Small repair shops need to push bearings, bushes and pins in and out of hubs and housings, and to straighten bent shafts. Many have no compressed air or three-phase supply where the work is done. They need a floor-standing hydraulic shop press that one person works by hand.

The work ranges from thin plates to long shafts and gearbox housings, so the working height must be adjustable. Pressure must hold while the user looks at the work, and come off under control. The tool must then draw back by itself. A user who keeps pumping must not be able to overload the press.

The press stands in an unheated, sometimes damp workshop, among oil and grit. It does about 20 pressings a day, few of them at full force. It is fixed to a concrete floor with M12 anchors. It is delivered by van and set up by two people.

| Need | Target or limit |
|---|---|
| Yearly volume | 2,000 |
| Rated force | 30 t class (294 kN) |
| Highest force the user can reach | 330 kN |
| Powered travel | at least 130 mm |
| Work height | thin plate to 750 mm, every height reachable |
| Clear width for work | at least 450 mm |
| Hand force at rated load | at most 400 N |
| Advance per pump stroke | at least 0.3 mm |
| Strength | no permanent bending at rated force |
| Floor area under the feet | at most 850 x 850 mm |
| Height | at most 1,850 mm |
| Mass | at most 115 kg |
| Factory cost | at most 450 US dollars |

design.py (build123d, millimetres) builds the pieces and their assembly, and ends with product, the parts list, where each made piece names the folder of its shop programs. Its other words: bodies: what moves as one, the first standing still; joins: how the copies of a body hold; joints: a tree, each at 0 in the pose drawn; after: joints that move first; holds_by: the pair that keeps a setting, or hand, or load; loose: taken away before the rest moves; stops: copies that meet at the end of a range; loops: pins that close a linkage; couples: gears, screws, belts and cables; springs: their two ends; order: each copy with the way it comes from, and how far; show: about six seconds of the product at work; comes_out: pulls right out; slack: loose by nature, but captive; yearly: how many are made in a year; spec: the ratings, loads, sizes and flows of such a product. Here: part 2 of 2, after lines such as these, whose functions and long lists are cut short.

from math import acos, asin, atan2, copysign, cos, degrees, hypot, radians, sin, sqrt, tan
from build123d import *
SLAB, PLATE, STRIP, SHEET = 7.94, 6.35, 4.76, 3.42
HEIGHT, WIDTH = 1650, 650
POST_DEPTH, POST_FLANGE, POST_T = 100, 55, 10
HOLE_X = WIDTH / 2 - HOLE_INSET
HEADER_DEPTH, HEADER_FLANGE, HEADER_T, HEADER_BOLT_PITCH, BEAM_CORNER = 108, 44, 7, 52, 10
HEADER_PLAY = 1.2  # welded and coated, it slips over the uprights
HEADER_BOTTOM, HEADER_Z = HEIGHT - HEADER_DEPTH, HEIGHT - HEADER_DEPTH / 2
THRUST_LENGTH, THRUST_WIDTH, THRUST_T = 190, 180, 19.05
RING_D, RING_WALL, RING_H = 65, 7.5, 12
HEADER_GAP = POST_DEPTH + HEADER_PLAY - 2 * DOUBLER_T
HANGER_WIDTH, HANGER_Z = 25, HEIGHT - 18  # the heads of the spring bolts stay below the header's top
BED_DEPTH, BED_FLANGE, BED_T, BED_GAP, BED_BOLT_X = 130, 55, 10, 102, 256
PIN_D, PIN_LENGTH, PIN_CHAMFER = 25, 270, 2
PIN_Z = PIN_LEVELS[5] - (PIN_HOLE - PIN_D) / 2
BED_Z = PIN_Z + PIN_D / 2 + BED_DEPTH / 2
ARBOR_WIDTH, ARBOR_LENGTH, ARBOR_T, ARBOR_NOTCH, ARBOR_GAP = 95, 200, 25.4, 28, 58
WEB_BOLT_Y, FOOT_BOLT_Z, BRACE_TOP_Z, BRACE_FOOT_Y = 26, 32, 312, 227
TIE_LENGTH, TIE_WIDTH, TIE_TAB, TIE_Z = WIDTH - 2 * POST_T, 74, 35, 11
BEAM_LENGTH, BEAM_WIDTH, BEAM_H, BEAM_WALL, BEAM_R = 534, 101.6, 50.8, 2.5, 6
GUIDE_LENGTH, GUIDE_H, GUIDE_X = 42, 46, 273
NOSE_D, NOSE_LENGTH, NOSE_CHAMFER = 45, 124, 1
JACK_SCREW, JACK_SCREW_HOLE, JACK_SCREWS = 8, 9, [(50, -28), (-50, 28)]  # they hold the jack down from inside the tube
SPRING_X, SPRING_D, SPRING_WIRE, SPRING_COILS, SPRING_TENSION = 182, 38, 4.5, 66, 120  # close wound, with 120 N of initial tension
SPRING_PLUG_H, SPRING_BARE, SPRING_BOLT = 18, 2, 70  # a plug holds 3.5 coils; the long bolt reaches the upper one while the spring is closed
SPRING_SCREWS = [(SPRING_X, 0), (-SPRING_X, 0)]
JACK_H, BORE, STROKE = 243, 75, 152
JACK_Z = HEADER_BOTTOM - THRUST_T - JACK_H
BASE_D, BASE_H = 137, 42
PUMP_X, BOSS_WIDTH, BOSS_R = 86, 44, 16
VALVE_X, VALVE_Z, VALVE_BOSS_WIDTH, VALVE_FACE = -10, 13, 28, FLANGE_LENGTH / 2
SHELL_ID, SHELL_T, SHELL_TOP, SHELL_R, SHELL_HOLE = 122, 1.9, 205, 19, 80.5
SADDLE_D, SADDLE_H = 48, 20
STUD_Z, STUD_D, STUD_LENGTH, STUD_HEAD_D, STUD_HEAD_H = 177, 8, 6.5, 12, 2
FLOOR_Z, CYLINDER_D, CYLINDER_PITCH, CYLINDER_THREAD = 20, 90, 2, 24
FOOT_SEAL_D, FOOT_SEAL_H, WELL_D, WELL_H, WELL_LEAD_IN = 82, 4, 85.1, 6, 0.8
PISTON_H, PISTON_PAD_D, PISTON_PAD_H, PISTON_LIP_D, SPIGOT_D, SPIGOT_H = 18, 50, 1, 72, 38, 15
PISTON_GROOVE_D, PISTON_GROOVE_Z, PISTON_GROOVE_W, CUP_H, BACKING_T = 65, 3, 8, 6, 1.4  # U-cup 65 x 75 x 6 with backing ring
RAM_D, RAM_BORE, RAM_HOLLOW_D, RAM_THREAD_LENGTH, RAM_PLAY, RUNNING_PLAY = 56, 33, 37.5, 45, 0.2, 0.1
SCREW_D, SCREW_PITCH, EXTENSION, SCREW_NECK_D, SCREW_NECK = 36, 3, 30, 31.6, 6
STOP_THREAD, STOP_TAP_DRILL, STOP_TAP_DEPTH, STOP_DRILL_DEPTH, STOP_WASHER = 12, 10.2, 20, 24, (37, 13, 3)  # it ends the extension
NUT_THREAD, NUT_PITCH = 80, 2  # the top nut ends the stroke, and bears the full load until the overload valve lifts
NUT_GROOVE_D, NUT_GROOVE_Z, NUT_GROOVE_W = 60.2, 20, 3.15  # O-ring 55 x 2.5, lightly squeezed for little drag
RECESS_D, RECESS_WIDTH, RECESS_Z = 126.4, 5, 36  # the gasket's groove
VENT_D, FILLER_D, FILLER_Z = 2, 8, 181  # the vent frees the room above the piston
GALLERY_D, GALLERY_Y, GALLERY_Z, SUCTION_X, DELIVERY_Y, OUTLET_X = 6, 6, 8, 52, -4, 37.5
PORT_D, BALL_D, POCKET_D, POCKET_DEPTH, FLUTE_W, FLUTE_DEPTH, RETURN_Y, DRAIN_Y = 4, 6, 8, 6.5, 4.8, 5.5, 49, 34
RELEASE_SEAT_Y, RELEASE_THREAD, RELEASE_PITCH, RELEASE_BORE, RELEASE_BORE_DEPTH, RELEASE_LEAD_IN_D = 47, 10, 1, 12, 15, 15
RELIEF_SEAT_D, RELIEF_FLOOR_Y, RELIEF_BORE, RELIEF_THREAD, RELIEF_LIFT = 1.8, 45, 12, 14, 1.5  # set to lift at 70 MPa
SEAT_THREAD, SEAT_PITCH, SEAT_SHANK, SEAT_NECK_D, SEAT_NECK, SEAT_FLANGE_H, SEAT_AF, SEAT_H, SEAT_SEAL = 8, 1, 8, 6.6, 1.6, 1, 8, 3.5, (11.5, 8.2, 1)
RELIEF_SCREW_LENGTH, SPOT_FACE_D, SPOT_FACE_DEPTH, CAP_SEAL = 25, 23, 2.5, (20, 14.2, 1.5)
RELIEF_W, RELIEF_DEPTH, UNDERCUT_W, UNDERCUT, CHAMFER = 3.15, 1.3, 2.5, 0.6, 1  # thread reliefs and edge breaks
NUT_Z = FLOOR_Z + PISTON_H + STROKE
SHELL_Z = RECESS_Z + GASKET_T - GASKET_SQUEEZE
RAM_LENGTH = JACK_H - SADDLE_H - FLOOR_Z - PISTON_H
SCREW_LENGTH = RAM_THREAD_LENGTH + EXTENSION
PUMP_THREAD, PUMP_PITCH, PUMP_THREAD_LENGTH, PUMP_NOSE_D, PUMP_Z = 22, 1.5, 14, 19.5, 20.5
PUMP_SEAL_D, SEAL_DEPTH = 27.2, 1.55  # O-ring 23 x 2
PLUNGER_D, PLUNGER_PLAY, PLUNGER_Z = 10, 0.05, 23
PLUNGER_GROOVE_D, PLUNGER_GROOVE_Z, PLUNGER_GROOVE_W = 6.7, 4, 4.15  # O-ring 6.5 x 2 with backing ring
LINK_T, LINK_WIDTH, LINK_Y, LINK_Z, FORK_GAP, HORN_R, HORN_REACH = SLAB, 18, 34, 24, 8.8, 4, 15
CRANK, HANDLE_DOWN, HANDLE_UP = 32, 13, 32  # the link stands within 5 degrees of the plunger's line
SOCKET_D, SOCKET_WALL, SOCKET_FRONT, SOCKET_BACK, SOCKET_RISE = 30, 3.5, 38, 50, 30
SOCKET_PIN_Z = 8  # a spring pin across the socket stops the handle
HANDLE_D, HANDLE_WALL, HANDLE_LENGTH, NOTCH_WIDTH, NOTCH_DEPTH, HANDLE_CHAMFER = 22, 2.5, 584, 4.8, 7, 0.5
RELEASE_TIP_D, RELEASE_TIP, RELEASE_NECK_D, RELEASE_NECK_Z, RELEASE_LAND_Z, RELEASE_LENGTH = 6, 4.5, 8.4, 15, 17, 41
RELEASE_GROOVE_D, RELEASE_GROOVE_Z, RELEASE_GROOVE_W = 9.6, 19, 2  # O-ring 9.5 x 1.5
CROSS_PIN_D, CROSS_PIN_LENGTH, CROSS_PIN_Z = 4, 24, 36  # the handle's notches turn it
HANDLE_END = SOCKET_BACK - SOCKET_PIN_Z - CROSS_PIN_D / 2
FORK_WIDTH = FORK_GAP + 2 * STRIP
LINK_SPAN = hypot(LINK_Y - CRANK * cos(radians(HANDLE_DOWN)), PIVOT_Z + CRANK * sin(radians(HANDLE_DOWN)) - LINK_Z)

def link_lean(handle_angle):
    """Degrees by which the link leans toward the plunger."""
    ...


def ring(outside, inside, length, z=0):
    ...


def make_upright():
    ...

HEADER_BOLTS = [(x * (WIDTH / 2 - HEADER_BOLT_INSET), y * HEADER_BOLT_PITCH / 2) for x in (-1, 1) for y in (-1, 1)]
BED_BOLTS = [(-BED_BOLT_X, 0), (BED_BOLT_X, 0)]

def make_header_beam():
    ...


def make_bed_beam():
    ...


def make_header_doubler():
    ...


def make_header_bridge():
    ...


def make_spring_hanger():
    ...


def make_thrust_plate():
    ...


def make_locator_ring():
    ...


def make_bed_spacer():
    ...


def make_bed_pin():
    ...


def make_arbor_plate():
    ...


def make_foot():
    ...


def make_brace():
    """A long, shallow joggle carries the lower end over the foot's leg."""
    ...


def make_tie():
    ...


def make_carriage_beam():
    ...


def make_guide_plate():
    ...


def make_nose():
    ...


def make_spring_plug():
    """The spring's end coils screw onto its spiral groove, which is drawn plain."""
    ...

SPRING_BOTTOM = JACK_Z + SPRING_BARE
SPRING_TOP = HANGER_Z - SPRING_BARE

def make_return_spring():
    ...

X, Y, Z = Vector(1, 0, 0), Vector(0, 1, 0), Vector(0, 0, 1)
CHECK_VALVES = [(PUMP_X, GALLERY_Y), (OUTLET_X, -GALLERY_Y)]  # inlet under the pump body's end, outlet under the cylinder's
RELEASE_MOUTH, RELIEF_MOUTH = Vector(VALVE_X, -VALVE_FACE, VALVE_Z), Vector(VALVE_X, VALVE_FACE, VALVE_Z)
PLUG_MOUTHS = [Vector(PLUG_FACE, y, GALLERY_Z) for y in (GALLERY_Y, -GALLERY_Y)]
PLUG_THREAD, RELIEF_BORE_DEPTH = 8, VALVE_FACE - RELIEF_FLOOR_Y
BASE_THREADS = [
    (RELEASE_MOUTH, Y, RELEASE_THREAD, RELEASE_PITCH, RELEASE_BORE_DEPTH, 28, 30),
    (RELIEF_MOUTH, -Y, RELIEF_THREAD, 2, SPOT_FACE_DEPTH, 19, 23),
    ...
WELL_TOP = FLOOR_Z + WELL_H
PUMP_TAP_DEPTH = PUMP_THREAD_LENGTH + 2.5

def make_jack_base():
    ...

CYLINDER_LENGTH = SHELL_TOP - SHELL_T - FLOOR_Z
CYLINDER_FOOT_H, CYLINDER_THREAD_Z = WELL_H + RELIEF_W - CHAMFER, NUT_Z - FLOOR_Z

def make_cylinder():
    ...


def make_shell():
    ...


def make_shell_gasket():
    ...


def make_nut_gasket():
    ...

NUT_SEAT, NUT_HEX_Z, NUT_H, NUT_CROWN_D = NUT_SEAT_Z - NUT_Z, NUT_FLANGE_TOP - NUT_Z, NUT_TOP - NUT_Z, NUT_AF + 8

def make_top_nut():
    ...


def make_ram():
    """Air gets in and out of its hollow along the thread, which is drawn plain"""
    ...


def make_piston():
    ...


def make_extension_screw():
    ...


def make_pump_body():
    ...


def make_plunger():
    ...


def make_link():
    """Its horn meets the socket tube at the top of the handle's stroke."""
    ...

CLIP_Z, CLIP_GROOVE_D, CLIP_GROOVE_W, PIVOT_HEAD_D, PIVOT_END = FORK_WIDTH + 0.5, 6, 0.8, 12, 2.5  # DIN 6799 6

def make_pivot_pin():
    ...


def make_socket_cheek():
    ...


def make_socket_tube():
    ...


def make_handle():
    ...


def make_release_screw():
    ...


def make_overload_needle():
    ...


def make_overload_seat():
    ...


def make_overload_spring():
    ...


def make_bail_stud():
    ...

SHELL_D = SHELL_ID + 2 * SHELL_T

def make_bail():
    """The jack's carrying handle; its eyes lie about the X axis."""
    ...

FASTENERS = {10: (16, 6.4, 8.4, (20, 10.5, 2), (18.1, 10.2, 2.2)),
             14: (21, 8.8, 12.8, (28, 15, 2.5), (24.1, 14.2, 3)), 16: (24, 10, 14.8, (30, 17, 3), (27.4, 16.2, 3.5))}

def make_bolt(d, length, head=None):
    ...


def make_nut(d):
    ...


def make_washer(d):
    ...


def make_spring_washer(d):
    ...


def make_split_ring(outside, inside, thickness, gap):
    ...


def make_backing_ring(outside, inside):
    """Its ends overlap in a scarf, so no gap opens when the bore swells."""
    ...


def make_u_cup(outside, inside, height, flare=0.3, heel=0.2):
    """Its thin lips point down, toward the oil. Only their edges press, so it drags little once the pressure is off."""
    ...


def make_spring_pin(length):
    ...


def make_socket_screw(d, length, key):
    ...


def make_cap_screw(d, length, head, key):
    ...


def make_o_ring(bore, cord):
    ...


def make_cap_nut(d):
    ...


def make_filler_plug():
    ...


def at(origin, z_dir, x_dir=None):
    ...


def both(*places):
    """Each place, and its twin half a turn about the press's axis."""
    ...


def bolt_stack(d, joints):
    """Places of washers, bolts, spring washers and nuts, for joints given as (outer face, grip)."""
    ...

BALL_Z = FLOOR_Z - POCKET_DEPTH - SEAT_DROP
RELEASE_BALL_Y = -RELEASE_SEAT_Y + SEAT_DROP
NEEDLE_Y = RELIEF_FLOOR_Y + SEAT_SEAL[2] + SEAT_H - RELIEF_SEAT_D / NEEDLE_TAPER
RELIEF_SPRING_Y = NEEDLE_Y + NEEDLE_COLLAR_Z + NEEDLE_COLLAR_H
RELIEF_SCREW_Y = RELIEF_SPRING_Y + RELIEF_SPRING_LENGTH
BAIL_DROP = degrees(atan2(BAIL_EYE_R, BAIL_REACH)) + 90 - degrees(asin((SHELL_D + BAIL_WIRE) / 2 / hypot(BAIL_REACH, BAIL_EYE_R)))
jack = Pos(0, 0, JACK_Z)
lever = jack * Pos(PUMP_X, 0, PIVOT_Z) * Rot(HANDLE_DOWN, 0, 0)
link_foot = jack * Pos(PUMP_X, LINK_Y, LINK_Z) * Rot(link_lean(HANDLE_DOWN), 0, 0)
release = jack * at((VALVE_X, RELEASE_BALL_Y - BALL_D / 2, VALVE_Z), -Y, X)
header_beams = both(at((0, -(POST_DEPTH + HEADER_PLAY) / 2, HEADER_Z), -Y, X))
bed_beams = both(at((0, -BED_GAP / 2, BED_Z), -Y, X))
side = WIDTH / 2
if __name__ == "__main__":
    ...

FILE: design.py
    m16 = bolt_stack(16, [(beam * Pos(x, y, HEADER_T) * Rot(0, 0, 30), HEADER_T + HEADER_PLAY / 2 + POST_T) for beam in header_beams for x, y in HEADER_BOLTS])
    m14 = bolt_stack(14, [(bed_beams[0] * Pos(x, y, BED_T), BED_GAP + 2 * BED_T) for x, y in BED_BOLTS])

    foot_joints = [(STRIP, WEB_BOLT_Y, FOOT_BOLT_Z, STRIP + POST_T + SHEET),  # foot, upright and tie
                   (STRIP, WEB_BOLT_Y, BRACE_TOP_Z, STRIP + POST_T),  # brace and upright
                   (2 * STRIP, BRACE_FOOT_Y, FOOT_BOLT_Z, 2 * STRIP)]  # brace and foot
    m10 = bolt_stack(10, [(place, grip) for x, y, z, grip in foot_joints for place in both(*[at((side + x, s * y, z), X, Z) for s in (-1, 1)])])
    braces = both(*[at((side, s * (WEB_BOLT_Y + BRACE_FOOT_Y) / 2, (BRACE_TOP_Z + FOOT_BOLT_Z) / 2), X,
                       (0, s * (BRACE_FOOT_Y - WEB_BOLT_Y), FOOT_BOLT_Z - BRACE_TOP_Z)) for s in (-1, 1)])
    pivots = [place * at((FORK_WIDTH / 2, 0, 0), -X, -Y) for place in (lever, lever * Pos(0, CRANK, 0), link_foot)]
    piston, plunger = jack * Pos(0, 0, FLOOR_Z), jack * Pos(PUMP_X, 0, PLUNGER_Z)
    screw_end, cap = jack * at((0, 0, JACK_H - SADDLE_H - SCREW_LENGTH), -Z), jack * at(RELIEF_MOUTH - Y * SPOT_FACE_DEPTH, Y)
    seat, backing_z = jack * at((VALVE_X, RELIEF_FLOOR_Y, VALVE_Z), Y), PISTON_GROOVE_Z + PISTON_GROOVE_W - BACKING_T

    def every(places, piece):
        return [place * piece for place in places]

    assembly = Compound(children=[
        *every(both(at((-side, 0, 0), X, Z)), make_upright()),  # Upright
        *every(header_beams, make_header_beam()),  # Header beam
        *every(both(at((0, -HEADER_GAP / 2, HEADER_Z), -Y, X)), make_header_doubler()),  # Header doubler
        at((-THRUST_T / 2, 0, HEADER_Z), X, Y) * make_header_bridge(),  # Header bridge-1
        *every(both(Pos(SPRING_X, 0, HANGER_Z)), make_spring_hanger()),  # Spring hanger
        jack * Pos(0, 0, JACK_H) * make_thrust_plate(),  # Thrust plate-1
        jack * Pos(0, 0, JACK_H - RING_H) * make_locator_ring(),  # Locator ring-1
        *every(both(at((-side, 0, 0), Z, Y)), make_foot()),  # Foot
        *every(braces, make_brace()),  # Brace
        Pos(0, 0, TIE_Z) * make_tie(),  # Tie-1
        *every(bed_beams, make_bed_beam()),  # Bed beam
        *every([at((x, -BED_GAP / 2, BED_Z), Y) for x, _ in BED_BOLTS], make_bed_spacer()),  # Bed spacer
        *every(both(at((-HOLE_X, -PIN_LENGTH / 2, PIN_Z), Y)), make_bed_pin()),  # Bed pin
        *every(both(Pos(ARBOR_GAP / 2, 0, BED_Z + BED_DEPTH / 2)), make_arbor_plate()),  # Arbor plate
        *every(m16[0], make_washer(16)),  # Washer M16
        *every(m16[1], make_bolt(16, 45)),  # Header bolt
        *every(m16[2], make_spring_washer(16)),  # Spring washer M16
        *every(m16[3], make_nut(16)),  # Nut M16
        *every(m14[0], make_washer(14)),  # Washer M14
        *every(m14[1], make_bolt(14, 150)),  # Bed bolt
        *every(m14[2], make_spring_washer(14)),  # Spring washer M14
        *every(m14[3], make_nut(14)),  # Nut M14
        *every(m10[0], make_washer(10)),  # Washer M10
        *every(m10[1][:4], make_bolt(10, 35)),  # Foot bolt
        *every(m10[1][4:], make_bolt(10, 30)),  # Brace bolt
        *every(m10[2], make_spring_washer(10)),  # Spring washer M10
        *every(m10[3], make_nut(10)),  # Nut M10
        jack * Pos(0, 0, -BEAM_H / 2) * make_carriage_beam(),  # Carriage beam-1
        *every(both(*[jack * at((x, -BEAM_WIDTH / 2, -BEAM_H / 2), -Y, X) for x in (-GUIDE_X, GUIDE_X)]), make_guide_plate()),  # Guide plate
        jack * Pos(0, 0, -NOSE_LENGTH) * make_nose(),  # Nose-1
        *every(both(jack * Pos(SPRING_X, 0, 0)) + both(Pos(SPRING_X, 0, HANGER_Z - SPRING_PLUG_H)), make_spring_plug()),  # Spring plug
        *every(both(Pos(SPRING_X, 0, HANGER_Z + PLATE)), make_bolt(JACK_SCREW, SPRING_BOLT, (13, 5.3))),  # Spring bolt
        *every(both(Pos(SPRING_X, 0, SPRING_BOTTOM)), make_return_spring()),  # Return spring
        jack * make_jack_base(),  # Jack base-1
        *every([jack * at((x, y, -BEAM_WALL), -Z) for x, y in JACK_SCREWS + SPRING_SCREWS], make_cap_screw(JACK_SCREW, 16, 13, 6)),  # Jack screw
        *every([jack * Pos(x, y, BALL_Z) for x, y in CHECK_VALVES] + [jack * Pos(VALVE_X, RELEASE_BALL_Y, VALVE_Z)], Sphere(BALL_D / 2)),  # Valve ball
        *every([jack * at(mouth - X * 0.5, X) for mouth in PLUG_MOUTHS], make_socket_screw(PLUG_THREAD, 8, 4)),  # Oilway plug
        release * make_release_screw(),  # Release screw-1
        release * Pos(0, 0, RELEASE_GROOVE_Z + RELEASE_GROOVE_W / 2) * make_o_ring(9.5, 1.5),  # Release seal-1
        release * at((-CROSS_PIN_LENGTH / 2, 0, CROSS_PIN_Z), X) * make_spring_pin(CROSS_PIN_LENGTH),  # Cross pin-1
        seat * ring(*SEAT_SEAL),  # Seat seal-1
        seat * Pos(0, 0, SEAT_SEAL[2]) * make_overload_seat(),  # Overload seat-1
        jack * at((VALVE_X, NEEDLE_Y, VALVE_Z), Y) * make_overload_needle(),  # Overload needle-1
        jack * at((VALVE_X, RELIEF_SPRING_Y, VALVE_Z), Y) * make_overload_spring(),  # Overload spring-1
        jack * at((VALVE_X, RELIEF_SCREW_Y + RELIEF_SCREW_LENGTH, VALVE_Z), Y) * make_socket_screw(RELIEF_THREAD, RELIEF_SCREW_LENGTH, 6),  # Overload screw-1
        cap * ring(*CAP_SEAL),  # Cap seal-1
        cap * Pos(0, 0, CAP_SEAL[2]) * make_cap_nut(RELIEF_THREAD),  # Overload cap-1
        piston * Pos(0, 0, (FOOT_SEAL_H - BACKING_T) / 2) * make_o_ring(FOOT_SEAL_D, 2),  # Cylinder seal-1
        piston * ring(WELL_D, FOOT_SEAL_D, BACKING_T, FOOT_SEAL_H - BACKING_T),  # Cylinder backing ring-1
        piston * make_cylinder(),  # Cylinder-1
        piston * make_piston(),  # Piston-1
        piston * Pos(0, 0, backing_z - CUP_H) * make_u_cup(BORE, PISTON_GROOVE_D, CUP_H),  # Piston seal-1
        piston * Pos(0, 0, backing_z) * make_backing_ring(BORE, PISTON_GROOVE_D),  # Piston backing ring-1

        piston * Pos(0, 0, PISTON_H) * make_ram(),  # Ram-1
        jack * Pos(0, 0, JACK_H - SADDLE_H) * make_extension_screw(),  # Extension screw-1
        screw_end * ring(*STOP_WASHER),  # Stop washer-1
        screw_end * Pos(0, 0, STOP_WASHER[2]) * make_bolt(STOP_THREAD, 20, (18, 7.5)),  # Stop bolt-1
        jack * Pos(0, 0, RECESS_Z) * make_shell_gasket(),  # Shell gasket-1
        jack * Pos(0, 0, SHELL_Z) * make_shell(),  # Shell-1
        jack * at((0, SHELL_D / 2, FILLER_Z), Y) * make_filler_plug(),  # Filler plug-1
        *every(both(jack * at((SHELL_D / 2, 0, STUD_Z), X)), make_bail_stud()),  # Bail stud

        jack * Pos(0, 0, STUD_Z) * Rot(-BAIL_DROP, 0, 0) * make_bail(),  # Bail-1
        jack * Pos(0, 0, SHELL_TOP) * make_nut_gasket(),  # Nut gasket-1
        jack * Pos(0, 0, NUT_Z) * make_top_nut(),  # Top nut-1
        jack * Pos(0, 0, NUT_Z + NUT_GROOVE_Z + NUT_GROOVE_W / 2) * make_o_ring(55, 2.5),  # Ram seal-1
        jack * Pos(PUMP_X, 0, BASE_H - SEAL_DEPTH / 2) * make_o_ring(23, 2),  # Pump seal-1
        jack * Pos(PUMP_X, 0, BASE_H) * make_pump_body(),  # Pump body-1
        plunger * make_plunger(),  # Plunger-1
        plunger * Pos(0, 0, PLUNGER_GROOVE_Z + (PLUNGER_GROOVE_W - BACKING_T) / 2) * make_o_ring(6.5, 2),  # Plunger seal-1
        plunger * Pos(0, 0, PLUNGER_GROOVE_Z + PLUNGER_GROOVE_W - BACKING_T) * make_backing_ring(PLUNGER_D, PLUNGER_GROOVE_D),  # Plunger backing ring-1
        link_foot * at((-LINK_T / 2, 0, 0), X, Y) * make_link(),  # Link-1
        *every([lever * at((x, 0, 0), X, Y) for x in (-FORK_WIDTH / 2, FORK_GAP / 2)], make_socket_cheek()),  # Socket cheek
        lever * at((0, SOCKET_BACK, SOCKET_RISE), -Y, X) * make_socket_tube(),  # Socket tube-1
        lever * at((-SOCKET_D / 2, SOCKET_BACK - SOCKET_PIN_Z, SOCKET_RISE), X, Y) * make_spring_pin(SOCKET_D),  # Socket pin-1
        lever * at((0, HANDLE_END, SOCKET_RISE - (SOCKET_D - HANDLE_D) / 2 + SOCKET_WALL), -Y, X) * make_handle(),  # Handle-1
        *every(pivots, make_pivot_pin()),  # Pivot pin
        *every([pivot * Pos(0, 0, CLIP_Z + 0.05) for pivot in pivots], make_split_ring(12, CLIP_GROOVE_D, 0.7, 5.3)),  # E-clip
    ])

RED, ZINC, BRIGHT = "#b5141c paint", "zinc steel", "bright steel"
S235, S355, S460, C45 = "mild steel S235", "structural steel S355", "structural steel S460", "steel C45"
CRMO = "alloy steel 42CrMo4"  # bought quenched and tempered to a yield of 750 MPa
IRON = "ductile iron"  # GJS-600-3
MADE = [
    (S355, RED, ["Upright", "Header beam", "Bed beam", "Link", "Header bridge", "Thrust plate", "Bed spacer", "Carriage beam", "Nose",
                 "Socket cheek", "Socket tube"]),
    (S235, RED, ["Spring hanger", "Locator ring", "Foot", "Brace", "Tie", "Guide plate", "Bail", "Bail stud"]),
    (S460, RED, ["Header doubler"]),
    (S355, ZINC, ["Spring plug"]),
    ("wear steel 450 HB", "black paint", ["Arbor plate"]),
    (CRMO, ZINC, ["Bed pin", "Release screw"]),
    ("spring steel", ZINC, ["Return spring"]),
    ("spring steel", BRIGHT, ["Overload spring"]),
    (IRON, RED, ["Jack base"]),
    (IRON, BRIGHT, ["Piston"]),
    ("steel DC01", RED, ["Shell"]),
    (CRMO, BRIGHT, ["Cylinder", "Overload needle"]),
    (CRMO, "chrome", ["Ram"]),
    (C45, BRIGHT, ["Overload seat"]),
    (CRMO, RED, ["Top nut", "Extension screw", "Pump body", "Plunger", "Pivot pin", "Handle"]),
    ("rubber NBR", "black rubber", ["Shell gasket"]),
    ("aluminium 1050-H14", "aluminium", ["Nut gasket"]),
]
STANDARD = {
    # Header bolts are of class 10.9, the others 8.8
    "Header bolt": "ISO4017 M16x45", "Bed bolt": "ISO4017 M14x150", "Foot bolt": "ISO4017 M10x35", "Brace bolt": "ISO4017 M10x30", "Stop bolt": "ISO4017 M12x20",
    **{f"Nut M{d}": f"ISO4032 M{d}" for d in FASTENERS}, **{f"Washer M{d}": f"ISO7089 M{d}" for d in FASTENERS},
    "Spring bolt": "ISO4017 M8x70", "Jack screw": "ISO4762 M8x16",
    "Valve ball": "BALL 6", "Overload screw": "ISO4026 M14x25", "Overload cap": "DIN1587 M14", "E-clip": "DIN6799 6",
    # NBR: 90 Shore on the cylinder and the pump body, 70 Shore elsewhere
    "Release seal": "ORING 9.5x1.5", "Cylinder seal": "ORING 82x2", "Ram seal": "ORING 55x2.5", "Pump seal": "ORING 23x2",
}


def thread(male, d, pitch, start, end):
    return {"male": male, "d": d, "pitch": pitch, "from": start, "to": end}


def axial(male, d, pitch, start, end):
    return thread(male, d, pitch, [0, 0, start], [0, 0, end])


THREADS = {
    "Jack base": [axial(False, CYLINDER_D, CYLINDER_PITCH, WELL_TOP + RELIEF_W, BASE_H),
                  thread(False, PUMP_THREAD, PUMP_PITCH, [PUMP_X, 0, BASE_H], [PUMP_X, 0, BASE_H - PUMP_TAP_DEPTH]),
                  *[thread(False, d, pitch, list(mouth + way * start), list(mouth + way * end)) for mouth, way, d, pitch, start, end, _ in BASE_THREADS]],
    "Cylinder": [axial(True, CYLINDER_D, CYLINDER_PITCH, CYLINDER_FOOT_H, CYLINDER_THREAD), axial(False, NUT_THREAD, NUT_PITCH, CYLINDER_THREAD_Z, CYLINDER_LENGTH)],
    "Top nut": [axial(True, NUT_THREAD, NUT_PITCH, 0, NUT_SEAT - RELIEF_W)],
    "Overload seat": [axial(True, SEAT_THREAD, SEAT_PITCH, -SEAT_SHANK, -SEAT_NECK)],
    "Ram": [axial(False, SCREW_D, SCREW_PITCH, RAM_LENGTH - RAM_THREAD_LENGTH, RAM_LENGTH)],
    "Extension screw": [axial(True, SCREW_D, SCREW_PITCH, -SCREW_LENGTH, -SCREW_NECK), axial(False, STOP_THREAD, 1.75, -SCREW_LENGTH, STOP_TAP_DEPTH - SCREW_LENGTH)],
    "Pump body": [axial(True, PUMP_THREAD, PUMP_PITCH, -PUMP_THREAD_LENGTH, -RELIEF_W)],
    "Release screw": [axial(True, RELEASE_THREAD, RELEASE_PITCH, RELEASE_TIP, RELEASE_NECK_Z)],
    "Spring plug": [axial(False, JACK_SCREW, 1.25, 0, SPRING_PLUG_H)],
}
PIECES = {
    **{name: {"folder": name.lower().replace(" ", "_"), "material": material, "finish": finish} for material, finish, names in MADE for name in names},
    **{name: {"bought": size} for name, size in STANDARD.items()},
    **{f"Spring washer M{d}": {"bought": f"spring washer DIN 127 B{d}", "material": "spring steel", "finish": ZINC} for d in (10, 14, 16)},
    # The plugs seal by their taper and a sealant; they are drawn parallel
    "Oilway plug": {"bought": "taper plug DIN 906 M8x1", "material": "steel", "finish": RED, "threads": [axial(True, PLUG_THREAD, 1, 0, -8)]},
    "Piston seal": {"bought": "U-cup 65 x 75 x 6, polyurethane 95 Shore A", "material": "TPU", "finish": "#e0701e plastic"},
    "Plunger seal": {"bought": "O-ring 6.5 x 2, polyurethane 92 Shore A", "material": "TPU", "finish": "#e0701e plastic"},
    "Piston backing ring": {"bought": "scarf-cut backing ring 65 x 75 x 1.4", "material": "PA6", "finish": "white plastic", "flexible": True},
    "Plunger backing ring": {"bought": "scarf-cut backing ring 6.7 x 10 x 1.4", "material": "PA6", "finish": "white plastic", "flexible": True},
    "Cylinder backing ring": {"bought": "endless backing ring 82 x 85.1 x 1.4", "material": "PA6", "finish": "white plastic"},
    "Seat seal": {"bought": "sealing ring DIN 7603 A 8 x 11.5", "material": "copper", "finish": "copper"},
    "Cross pin": {"bought": "spring pin ISO 8752 4 x 24", "material": "spring steel", "finish": ZINC},
    "Socket pin": {"bought": "spring pin ISO 8752 4 x 30", "material": "spring steel", "finish": RED},
    "Stop washer": {"bought": "large washer ISO 7093 12", "material": "steel", "finish": ZINC},
    "Cap seal": {"bought": "sealing ring DIN 7603 A 14 x 20", "material": "copper", "finish": "copper"},
    "Filler plug": {"bought": "oil filler plug for an 8 mm hole", "material": "rubber NBR", "finish": "black rubber"},
}
for name, threads in THREADS.items():
    PIECES[name]["threads"] = threads


def copies(name, *numbers):
    return [f"{name}-{n}" for n in numbers or (1,)]


def one(*names):
    return [f"{name}-1" for name in names]


def two(*names):
    return [copy for name in names for copy in copies(name, 1, 2)]


def put(what, way=None, travel=60):
    what = [what] if isinstance(what, str) else what
    return {"put": what} if way is None else {"put": what, "from": list(way), "travel": travel}


def bolting(bolts, d, numbers, way, travel=60, then=()):
    """Washers and bolts come from way; spring washers and nuts from behind, round a corner if need be."""
    return [put(copies(f"Washer M{d}", *numbers), way, 10), put(bolts, way, travel),
            *[{"put": copies(f"{name} M{d}", *numbers), "path": [list(-way * 26), *then]} for name in ("Spring washer", "Nut")]]


def spot(place):
    return list(place.position)


def relief(y):
    return [VALVE_X, y, JACK_Z + VALVE_Z]


LEVER_AXIS = Vector(0, -1, 0).rotate(Axis.X, HANDLE_DOWN)
PUMP_STROKE = CRANK * (sin(radians(HANDLE_DOWN)) + sin(radians(HANDLE_UP))) + LINK_SPAN * (cos(radians(link_lean(HANDLE_UP))) - cos(radians(link_lean(HANDLE_DOWN))))
RATED, RATED_BAR = 294000, 666
PLUNGER_FORCE = RATED * (PLUNGER_D / BORE) ** 2
DRAIN_LIFT = 3
OPEN_TURN = 360 * DRAIN_LIFT / RELEASE_PITCH
RESERVOIR, UNDER_PISTON = [SUCTION_X, GALLERY_Y, JACK_Z + BASE_H + 10], [VALVE_X, -DRAIN_Y, JACK_Z + FLOOR_Z - 2]
BED_RISE = JACK_Z - BEAM_H - (BED_Z + BED_DEPTH / 2 + ARBOR_T)
BALL_LIFTS = [roof - BALL_Z - BALL_D / 2 for roof in (PUMP_Z, FLOOR_Z)]

product = {
    "name": "Hydraulic shop press, 30 t",
    "yearly": 2000,
    "pieces": PIECES,
    "bodies": {
        "frame": two("Upright"),
        "saddle": one("Extension screw", "Stop washer", "Stop bolt"),
        "ram": one("Ram", "Piston", "Piston seal", "Piston backing ring"),
        "carriage": [*one("Carriage beam", "Nose", "Jack base", "Overload screw", "Cap seal", "Overload cap", "Cylinder seal", "Cylinder", "Shell gasket", "Shell",
                          "Cylinder backing ring", "Seat seal", "Overload seat", "Filler plug", "Nut gasket", "Top nut", "Ram seal", "Pump seal", "Pump body"),
                     *two("Spring plug", "Oilway plug", "Bail stud"), *copies("Jack screw", 1, 2, 3, 4),
                     *copies("Guide plate", 1, 2, 3, 4), "Pivot pin-3", "E-clip-3"],
        "plunger": one("Plunger", "Plunger seal", "Plunger backing ring"),
        "socket": ["Socket tube-1", "Socket pin-1", *two("Socket cheek", "Pivot pin", "E-clip")],
        "handle": one("Handle"),
        "link": one("Link"),
        "release": one("Release screw", "Release seal", "Cross pin"),
        "bail": one("Bail"),
        "inlet ball": ["Valve ball-1"], "outlet ball": ["Valve ball-2"], "release ball": ["Valve ball-3"], "needle": one("Overload needle"),
        "bed": two("Bed beam", "Bed spacer", "Washer M14", "Bed bolt", "Spring washer M14", "Nut M14", "Arbor plate"),
        "left pin": ["Bed pin-1"], "right pin": ["Bed pin-2"],
    },
    "joins": [
        # MIG welds
        *[[f"Header doubler-{n}", f"Header beam-{n}", "weld"] for n in (1, 2)],
        *[[cross, doubler, "weld"] for cross in ["Header bridge-1", *two("Spring hanger")] for doubler in two("Header doubler")],
        *[["Thrust plate-1", other, "weld"] for other in [*two("Header beam", "Header doubler"), "Header bridge-1", "Locator ring-1"]],
        *[[other, "Carriage beam-1", "weld"] for other in ["Nose-1", *copies("Guide plate", 1, 2, 3, 4)]],
        *[[cheek, "Socket tube-1", "weld"] for cheek in two("Socket cheek")],
        *[[stud, "Shell-1", "weld"] for stud in two("Bail stud")],  # round the pilot, inside the shell
        ["Piston-1", "Ram-1", "press"], ["Cross pin-1", "Release screw-1", "press"], ["Socket pin-1", "Socket tube-1", "press"],
        ["Filler plug-1", "Shell-1", "snap"], ["Piston seal-1", "Piston-1", "snap"],
        *[[plate, beam, "rests"] for plate in two("Arbor plate") for beam in two("Bed beam")],
    ],
    "joints": [
        # The springs keep the saddle up in its ring, so running the screw out lowers ram, jack and carriage
        {"name": "saddle", "type": "hinge", "on": "frame", "moves": "saddle", "at": [0, 0, JACK_Z + JACK_H], "axis": [0, 0, 1], "range": [0, 360 * EXTENSION / SCREW_PITCH]},
        {"name": "extension", "type": "slide", "on": "frame", "moves": "ram", "at": spot(jack), "axis": [0, 0, -1], "range": [0, EXTENSION]},
        # Oil drives the press 0.42 mm a pump stroke and holds it between strokes; it is not drawn (0.8 l, ISO VG 22)
        {"name": "press", "type": "slide", "on": "ram", "moves": "carriage", "at": spot(jack), "axis": [0, 0, -1], "range": [0, STROKE]},
        {"name": "plunger", "type": "slide", "on": "carriage", "moves": "plunger", "at": spot(lever), "axis": [0, 0, 1], "range": [0, PUMP_STROKE], "holds_by": "hand"},
        {"name": "pump", "type": "hinge", "on": "plunger", "moves": "socket", "at": spot(lever), "axis": [-1, 0, 0], "range": [0, HANDLE_DOWN + HANDLE_UP], "holds_by": "hand"},
        # The loop sets the link's swing of 3 degrees, so it has no range of its own
        {"name": "link", "type": "hinge", "on": "carriage", "moves": "link", "at": spot(link_foot), "axis": [1, 0, 0]},
        # Cocked by its weight, the handle stays in for pumping; it is pulled out only to turn the release screw
        {"name": "handle", "type": "slide", "on": "socket", "moves": "handle", "at": spot(lever * Pos(0, 0, SOCKET_RISE)), "axis": list(LEVER_AXIS),
         "range": [0, SOCKET_FRONT + HANDLE_END + 1], "loose": True},
        {"name": "release", "type": "screw", "on": "carriage", "moves": "release", "at": spot(release), "axis": [0, -1, 0], "pitch": RELEASE_PITCH,
         "range": [0, 11 * 360], "comes_out": True},
        *[{"name": name, "type": "slide", "on": "carriage", "moves": f"{name} ball", "at": [x, y, JACK_Z + BALL_Z], "axis": [0, 0, 1],
           "range": [0, lift], "holds_by": "load"} for name, (x, y), lift in zip(("inlet", "outlet"), CHECK_VALVES, BALL_LIFTS)],
        {"name": "drain", "type": "slide", "on": "carriage", "moves": "release ball", "at": [VALVE_X, RELEASE_BALL_Y, JACK_Z + VALVE_Z], "axis": [0, -1, 0],
         "range": [0, DRAIN_LIFT], "after": {"release": OPEN_TURN}, "holds_by": "load"},
        {"name": "overload", "type": "slide", "on": "carriage", "moves": "needle", "at": relief(NEEDLE_Y), "axis": [0, 1, 0], "range": [0, RELIEF_LIFT]},
        *[{"name": name, "type": "slide", "on": "frame", "moves": name, "at": [x, 0, PIN_Z], "axis": [0, -1, 0], "range": [0, PIN_LENGTH], "comes_out": True}
          for name, x in (("left pin", -HOLE_X), ("right pin", HOLE_X))],
        {"name": "bed", "type": "slide", "on": "frame", "moves": "bed", "at": [0, 0, BED_Z], "axis": [0, 0, 1], "range": [BED_DEPTH / 2 - BED_Z, BED_RISE],
         "after": {"left pin": PIN_LENGTH, "right pin": PIN_LENGTH}, "holds_by": ["Bed pin-1", "Bed beam-1"]},
        {"name": "bail", "type": "hinge", "on": "carriage", "moves": "bail", "at": spot(jack * Pos(0, 0, STUD_Z)), "axis": [1, 0, 0], "slack": True},
    ],
    "loops": [{"between": ["socket", "link"], "at": spot(lever * Pos(0, CRANK, 0)), "axis": [1, 0, 0]}],
    "couples": [{"follows": "extension", "drive": "saddle", "ratio": SCREW_PITCH / 360, "between": ["Ram-1", "Extension screw-1"]}],
    "stops": [
        {"joint": "saddle", "at": 0, "between": ["Extension screw-1", "Ram-1"]},
        {"joint": "saddle", "at": 360 * EXTENSION / SCREW_PITCH, "between": ["Stop washer-1", "Ram-1"]},
        {"joint": "overload", "at": 0, "between": ["Overload needle-1", "Overload seat-1"]},
        {"joint": "overload", "at": RELIEF_LIFT, "between": ["Overload needle-1", "Overload screw-1"]},
        {"joint": "press", "at": 0, "between": ["Piston-1", "Jack base-1"]},
        {"joint": "press", "at": STROKE, "between": ["Piston-1", "Top nut-1"]},
        {"joint": "plunger", "at": 0, "between": ["Plunger-1", "Pump body-1"]},
        {"joint": "bed", "at": BED_RISE, "between": ["Arbor plate-1", "Carriage beam-1"]},
        {"joint": "plunger", "at": PUMP_STROKE, "between": ["Socket tube-1", "Link-1"]},
        {"joint": "handle", "at": 0, "between": ["Handle-1", "Socket pin-1"]},
        {"joint": "release", "at": 0, "between": ["Release screw-1", "Valve ball-3"]},
    ],

    "springs": [*[{"copy": f"Return spring-{n}", "from": ["frame", [x, 0, SPRING_TOP]], "to": ["carriage", [x, 0, SPRING_BOTTOM]]}
                  for n, x in ((1, SPRING_X), (2, -SPRING_X))],
                {"copy": "Overload spring-1", "from": ["needle", relief(RELIEF_SPRING_Y)], "to": ["carriage", relief(RELIEF_SCREW_Y)]}],
    "order": [
        {"group": "header", "steps": [
            put("Header beam-1"), put("Header doubler-1", Y), put("Header bridge-1", Y), put(two("Spring hanger"), Y), put("Header doubler-2", Y),
            put("Header beam-2", Y), put("Thrust plate-1", -Z), put("Locator ring-1", -Z)]},
        {"group": "carriage", "steps": [  # the springs are screwed on after welding and coating, and stand closed
            put("Carriage beam-1"), put("Nose-1", -Z), put(copies("Guide plate", 1, 2), -Y), put(copies("Guide plate", 3, 4), Y),
            put(two("Spring plug"), Z), put(copies("Jack screw", 3, 4), -Z), put(two("Return spring"), Z, 120), put(copies("Spring plug", 3, 4), Z)]},
        {"group": "reservoir", "steps": [put("Shell-1"), put("Bail-1", Y, 150), put("Bail stud-1", X), put("Bail stud-2", -X)]},
        {"group": "socket", "steps": [put("Socket tube-1"), put(two("Socket cheek"), -Z), put("Socket pin-1", X)]},
        {"group": "ram", "steps": [  # the stop bolt is set with threadlocker
            put("Ram-1"), put("Extension screw-1", Z, 100), put("Stop washer-1", -Z, 130), put("Stop bolt-1", -Z, 140),
            put("Piston-1", -Z), put("Piston backing ring-1", -Z), put("Piston seal-1", -Z)]},
        {"group": "cylinder", "steps": [put("Cylinder-1"), put("Cylinder backing ring-1", -Z), put("Cylinder seal-1", -Z)]},
        {"group": "top nut", "steps": [put("Top nut-1"), put("Ram seal-1", Z)]},
        {"group": "plunger", "steps": [put("Plunger-1"), put("Plunger backing ring-1", -Z), put("Plunger seal-1", -Z)]},
        {"group": "release", "steps": [put("Release screw-1"), put("Cross pin-1", X), put("Release seal-1", Y)]},

        {"group": "jack", "steps": [
            put("Jack base-1"), put(two("Oilway plug"), X), put(two("Valve ball"), Z), put("Valve ball-3", -Y), put("@release", -Y),
            put("Seat seal-1", Y), put("Overload seat-1", Y), put("Overload needle-1", Y), put("Overload spring-1", Y), put("Overload screw-1", Y),
            put("Cap seal-1", Y), put("Overload cap-1", Y),
            put(one("Pump seal", "Shell gasket"), Z), put("@cylinder", Z), put("Pump body-1", Z), put("@ram", Z, 200),
            put("@reservoir", Z, 220), put("Nut gasket-1", Z), put("@top nut", Z), put("Filler plug-1", Y, 12),
            put("@plunger", Z, 80), put("Link-1", Z), {"put": ["@socket"], "path": [[0, 0, 22], [60, 0, 0]]},
            put(copies("Pivot pin", 1, 2, 3), X, 30), put(copies("E-clip", 1, 2, 3), Y, 10)]},
        put("Upright-1"), put("Tie-1", X), put("Upright-2", X), put("Foot-1", -X), put("Foot-2", X),
        put(copies("Brace", 1, 2), X), put(copies("Brace", 3, 4), -X),
        *bolting(copies("Foot bolt", 1, 2) + copies("Brace bolt", 1, 2, 5, 6), 10, (1, 2, 5, 6, 9, 10), X),
        *bolting(copies("Foot bolt", 3, 4) + copies("Brace bolt", 3, 4, 7, 8), 10, (3, 4, 7, 8, 11, 12), -X),
        put("Bed pin-1", -Y, 250), put("Bed pin-2", -Y, 250), put("Bed beam-1", -Y, 100), put(two("Bed spacer"), Y, 120), put("Bed beam-2", Y, 100),
        *bolting(two("Bed bolt"), 14, (1, 2), -Y, 160),
        # Carriage and jack lie on blocks until the header is bolted and the long bolts draw the springs up to it
        put("@carriage", Z, 450), put("@jack", Z, 400), {"put": two("Jack screw"), "path": [[0, 0, -80], [0, -200, 0]]}, put("@header", Z, 400),
        *[step for numbers, way in (((1, 2, 3, 4), -Y), ((5, 6, 7, 8), Y))
          for step in bolting(copies("Header bolt", *numbers), 16, numbers, way, then=[[0, 0, 120]])],
        put(two("Spring bolt"), Z, 90), put(two("Arbor plate"), Z, 30), put("Handle-1", LEVER_AXIS, 90),
    ],
    "show": [
        *[step for n in (1, 2, 3) for step in ({"move": {"plunger": PUMP_STROKE}, "seconds": 0.6}, {"move": {"plunger": 0, "press": n * 0.3 * STROKE}, "seconds": 0.7})],
        {"move": {"release": OPEN_TURN}, "seconds": 0.8}, {"move": {"press": 0}, "seconds": 1.2}, {"move": {"release": 0}, "seconds": 0.5},
    ],
    "spec": {
        "size": [760, None, HEIGHT], "grams": 137000,
        "work": [{"drive": "pump", "by": "arm", "out": "plunger", "travel": PUMP_STROKE, "newtons": PLUNGER_FORCE}],
        "loads": [{"on": "Thrust plate-1", "newtons": RATED, "way": [0, 0, 1]}, *[{"on": plate, "newtons": RATED / 2, "way": [0, 0, -1]} for plate in two("Arbor plate")],
                  {"on": "Handle-1", "newtons": 400, "way": [0, 0, -1], "at": spot(lever * Pos(0, HANDLE_END + 20 - HANDLE_LENGTH, SOCKET_RISE))},
                  *[{"in": room, "bar": RATED_BAR} for room in one("Cylinder", "Pump body")]],
        "flows": [{"of": "oil", "bar": RATED_BAR, "in": RESERVOIR, "out": UNDER_PISTON,
                   "open": dict(zip(("inlet", "outlet"), BALL_LIFTS)), "shut": {"inlet": 0, "outlet": 0}, "bore": 1},
                  {"of": "oil", "bar": RATED_BAR, "in": UNDER_PISTON, "out": RESERVOIR,
                   "open": {"release": OPEN_TURN, "drain": DRAIN_LIFT}, "shut": {"release": 0, "drain": 0}, "bore": 1}],
    },
}
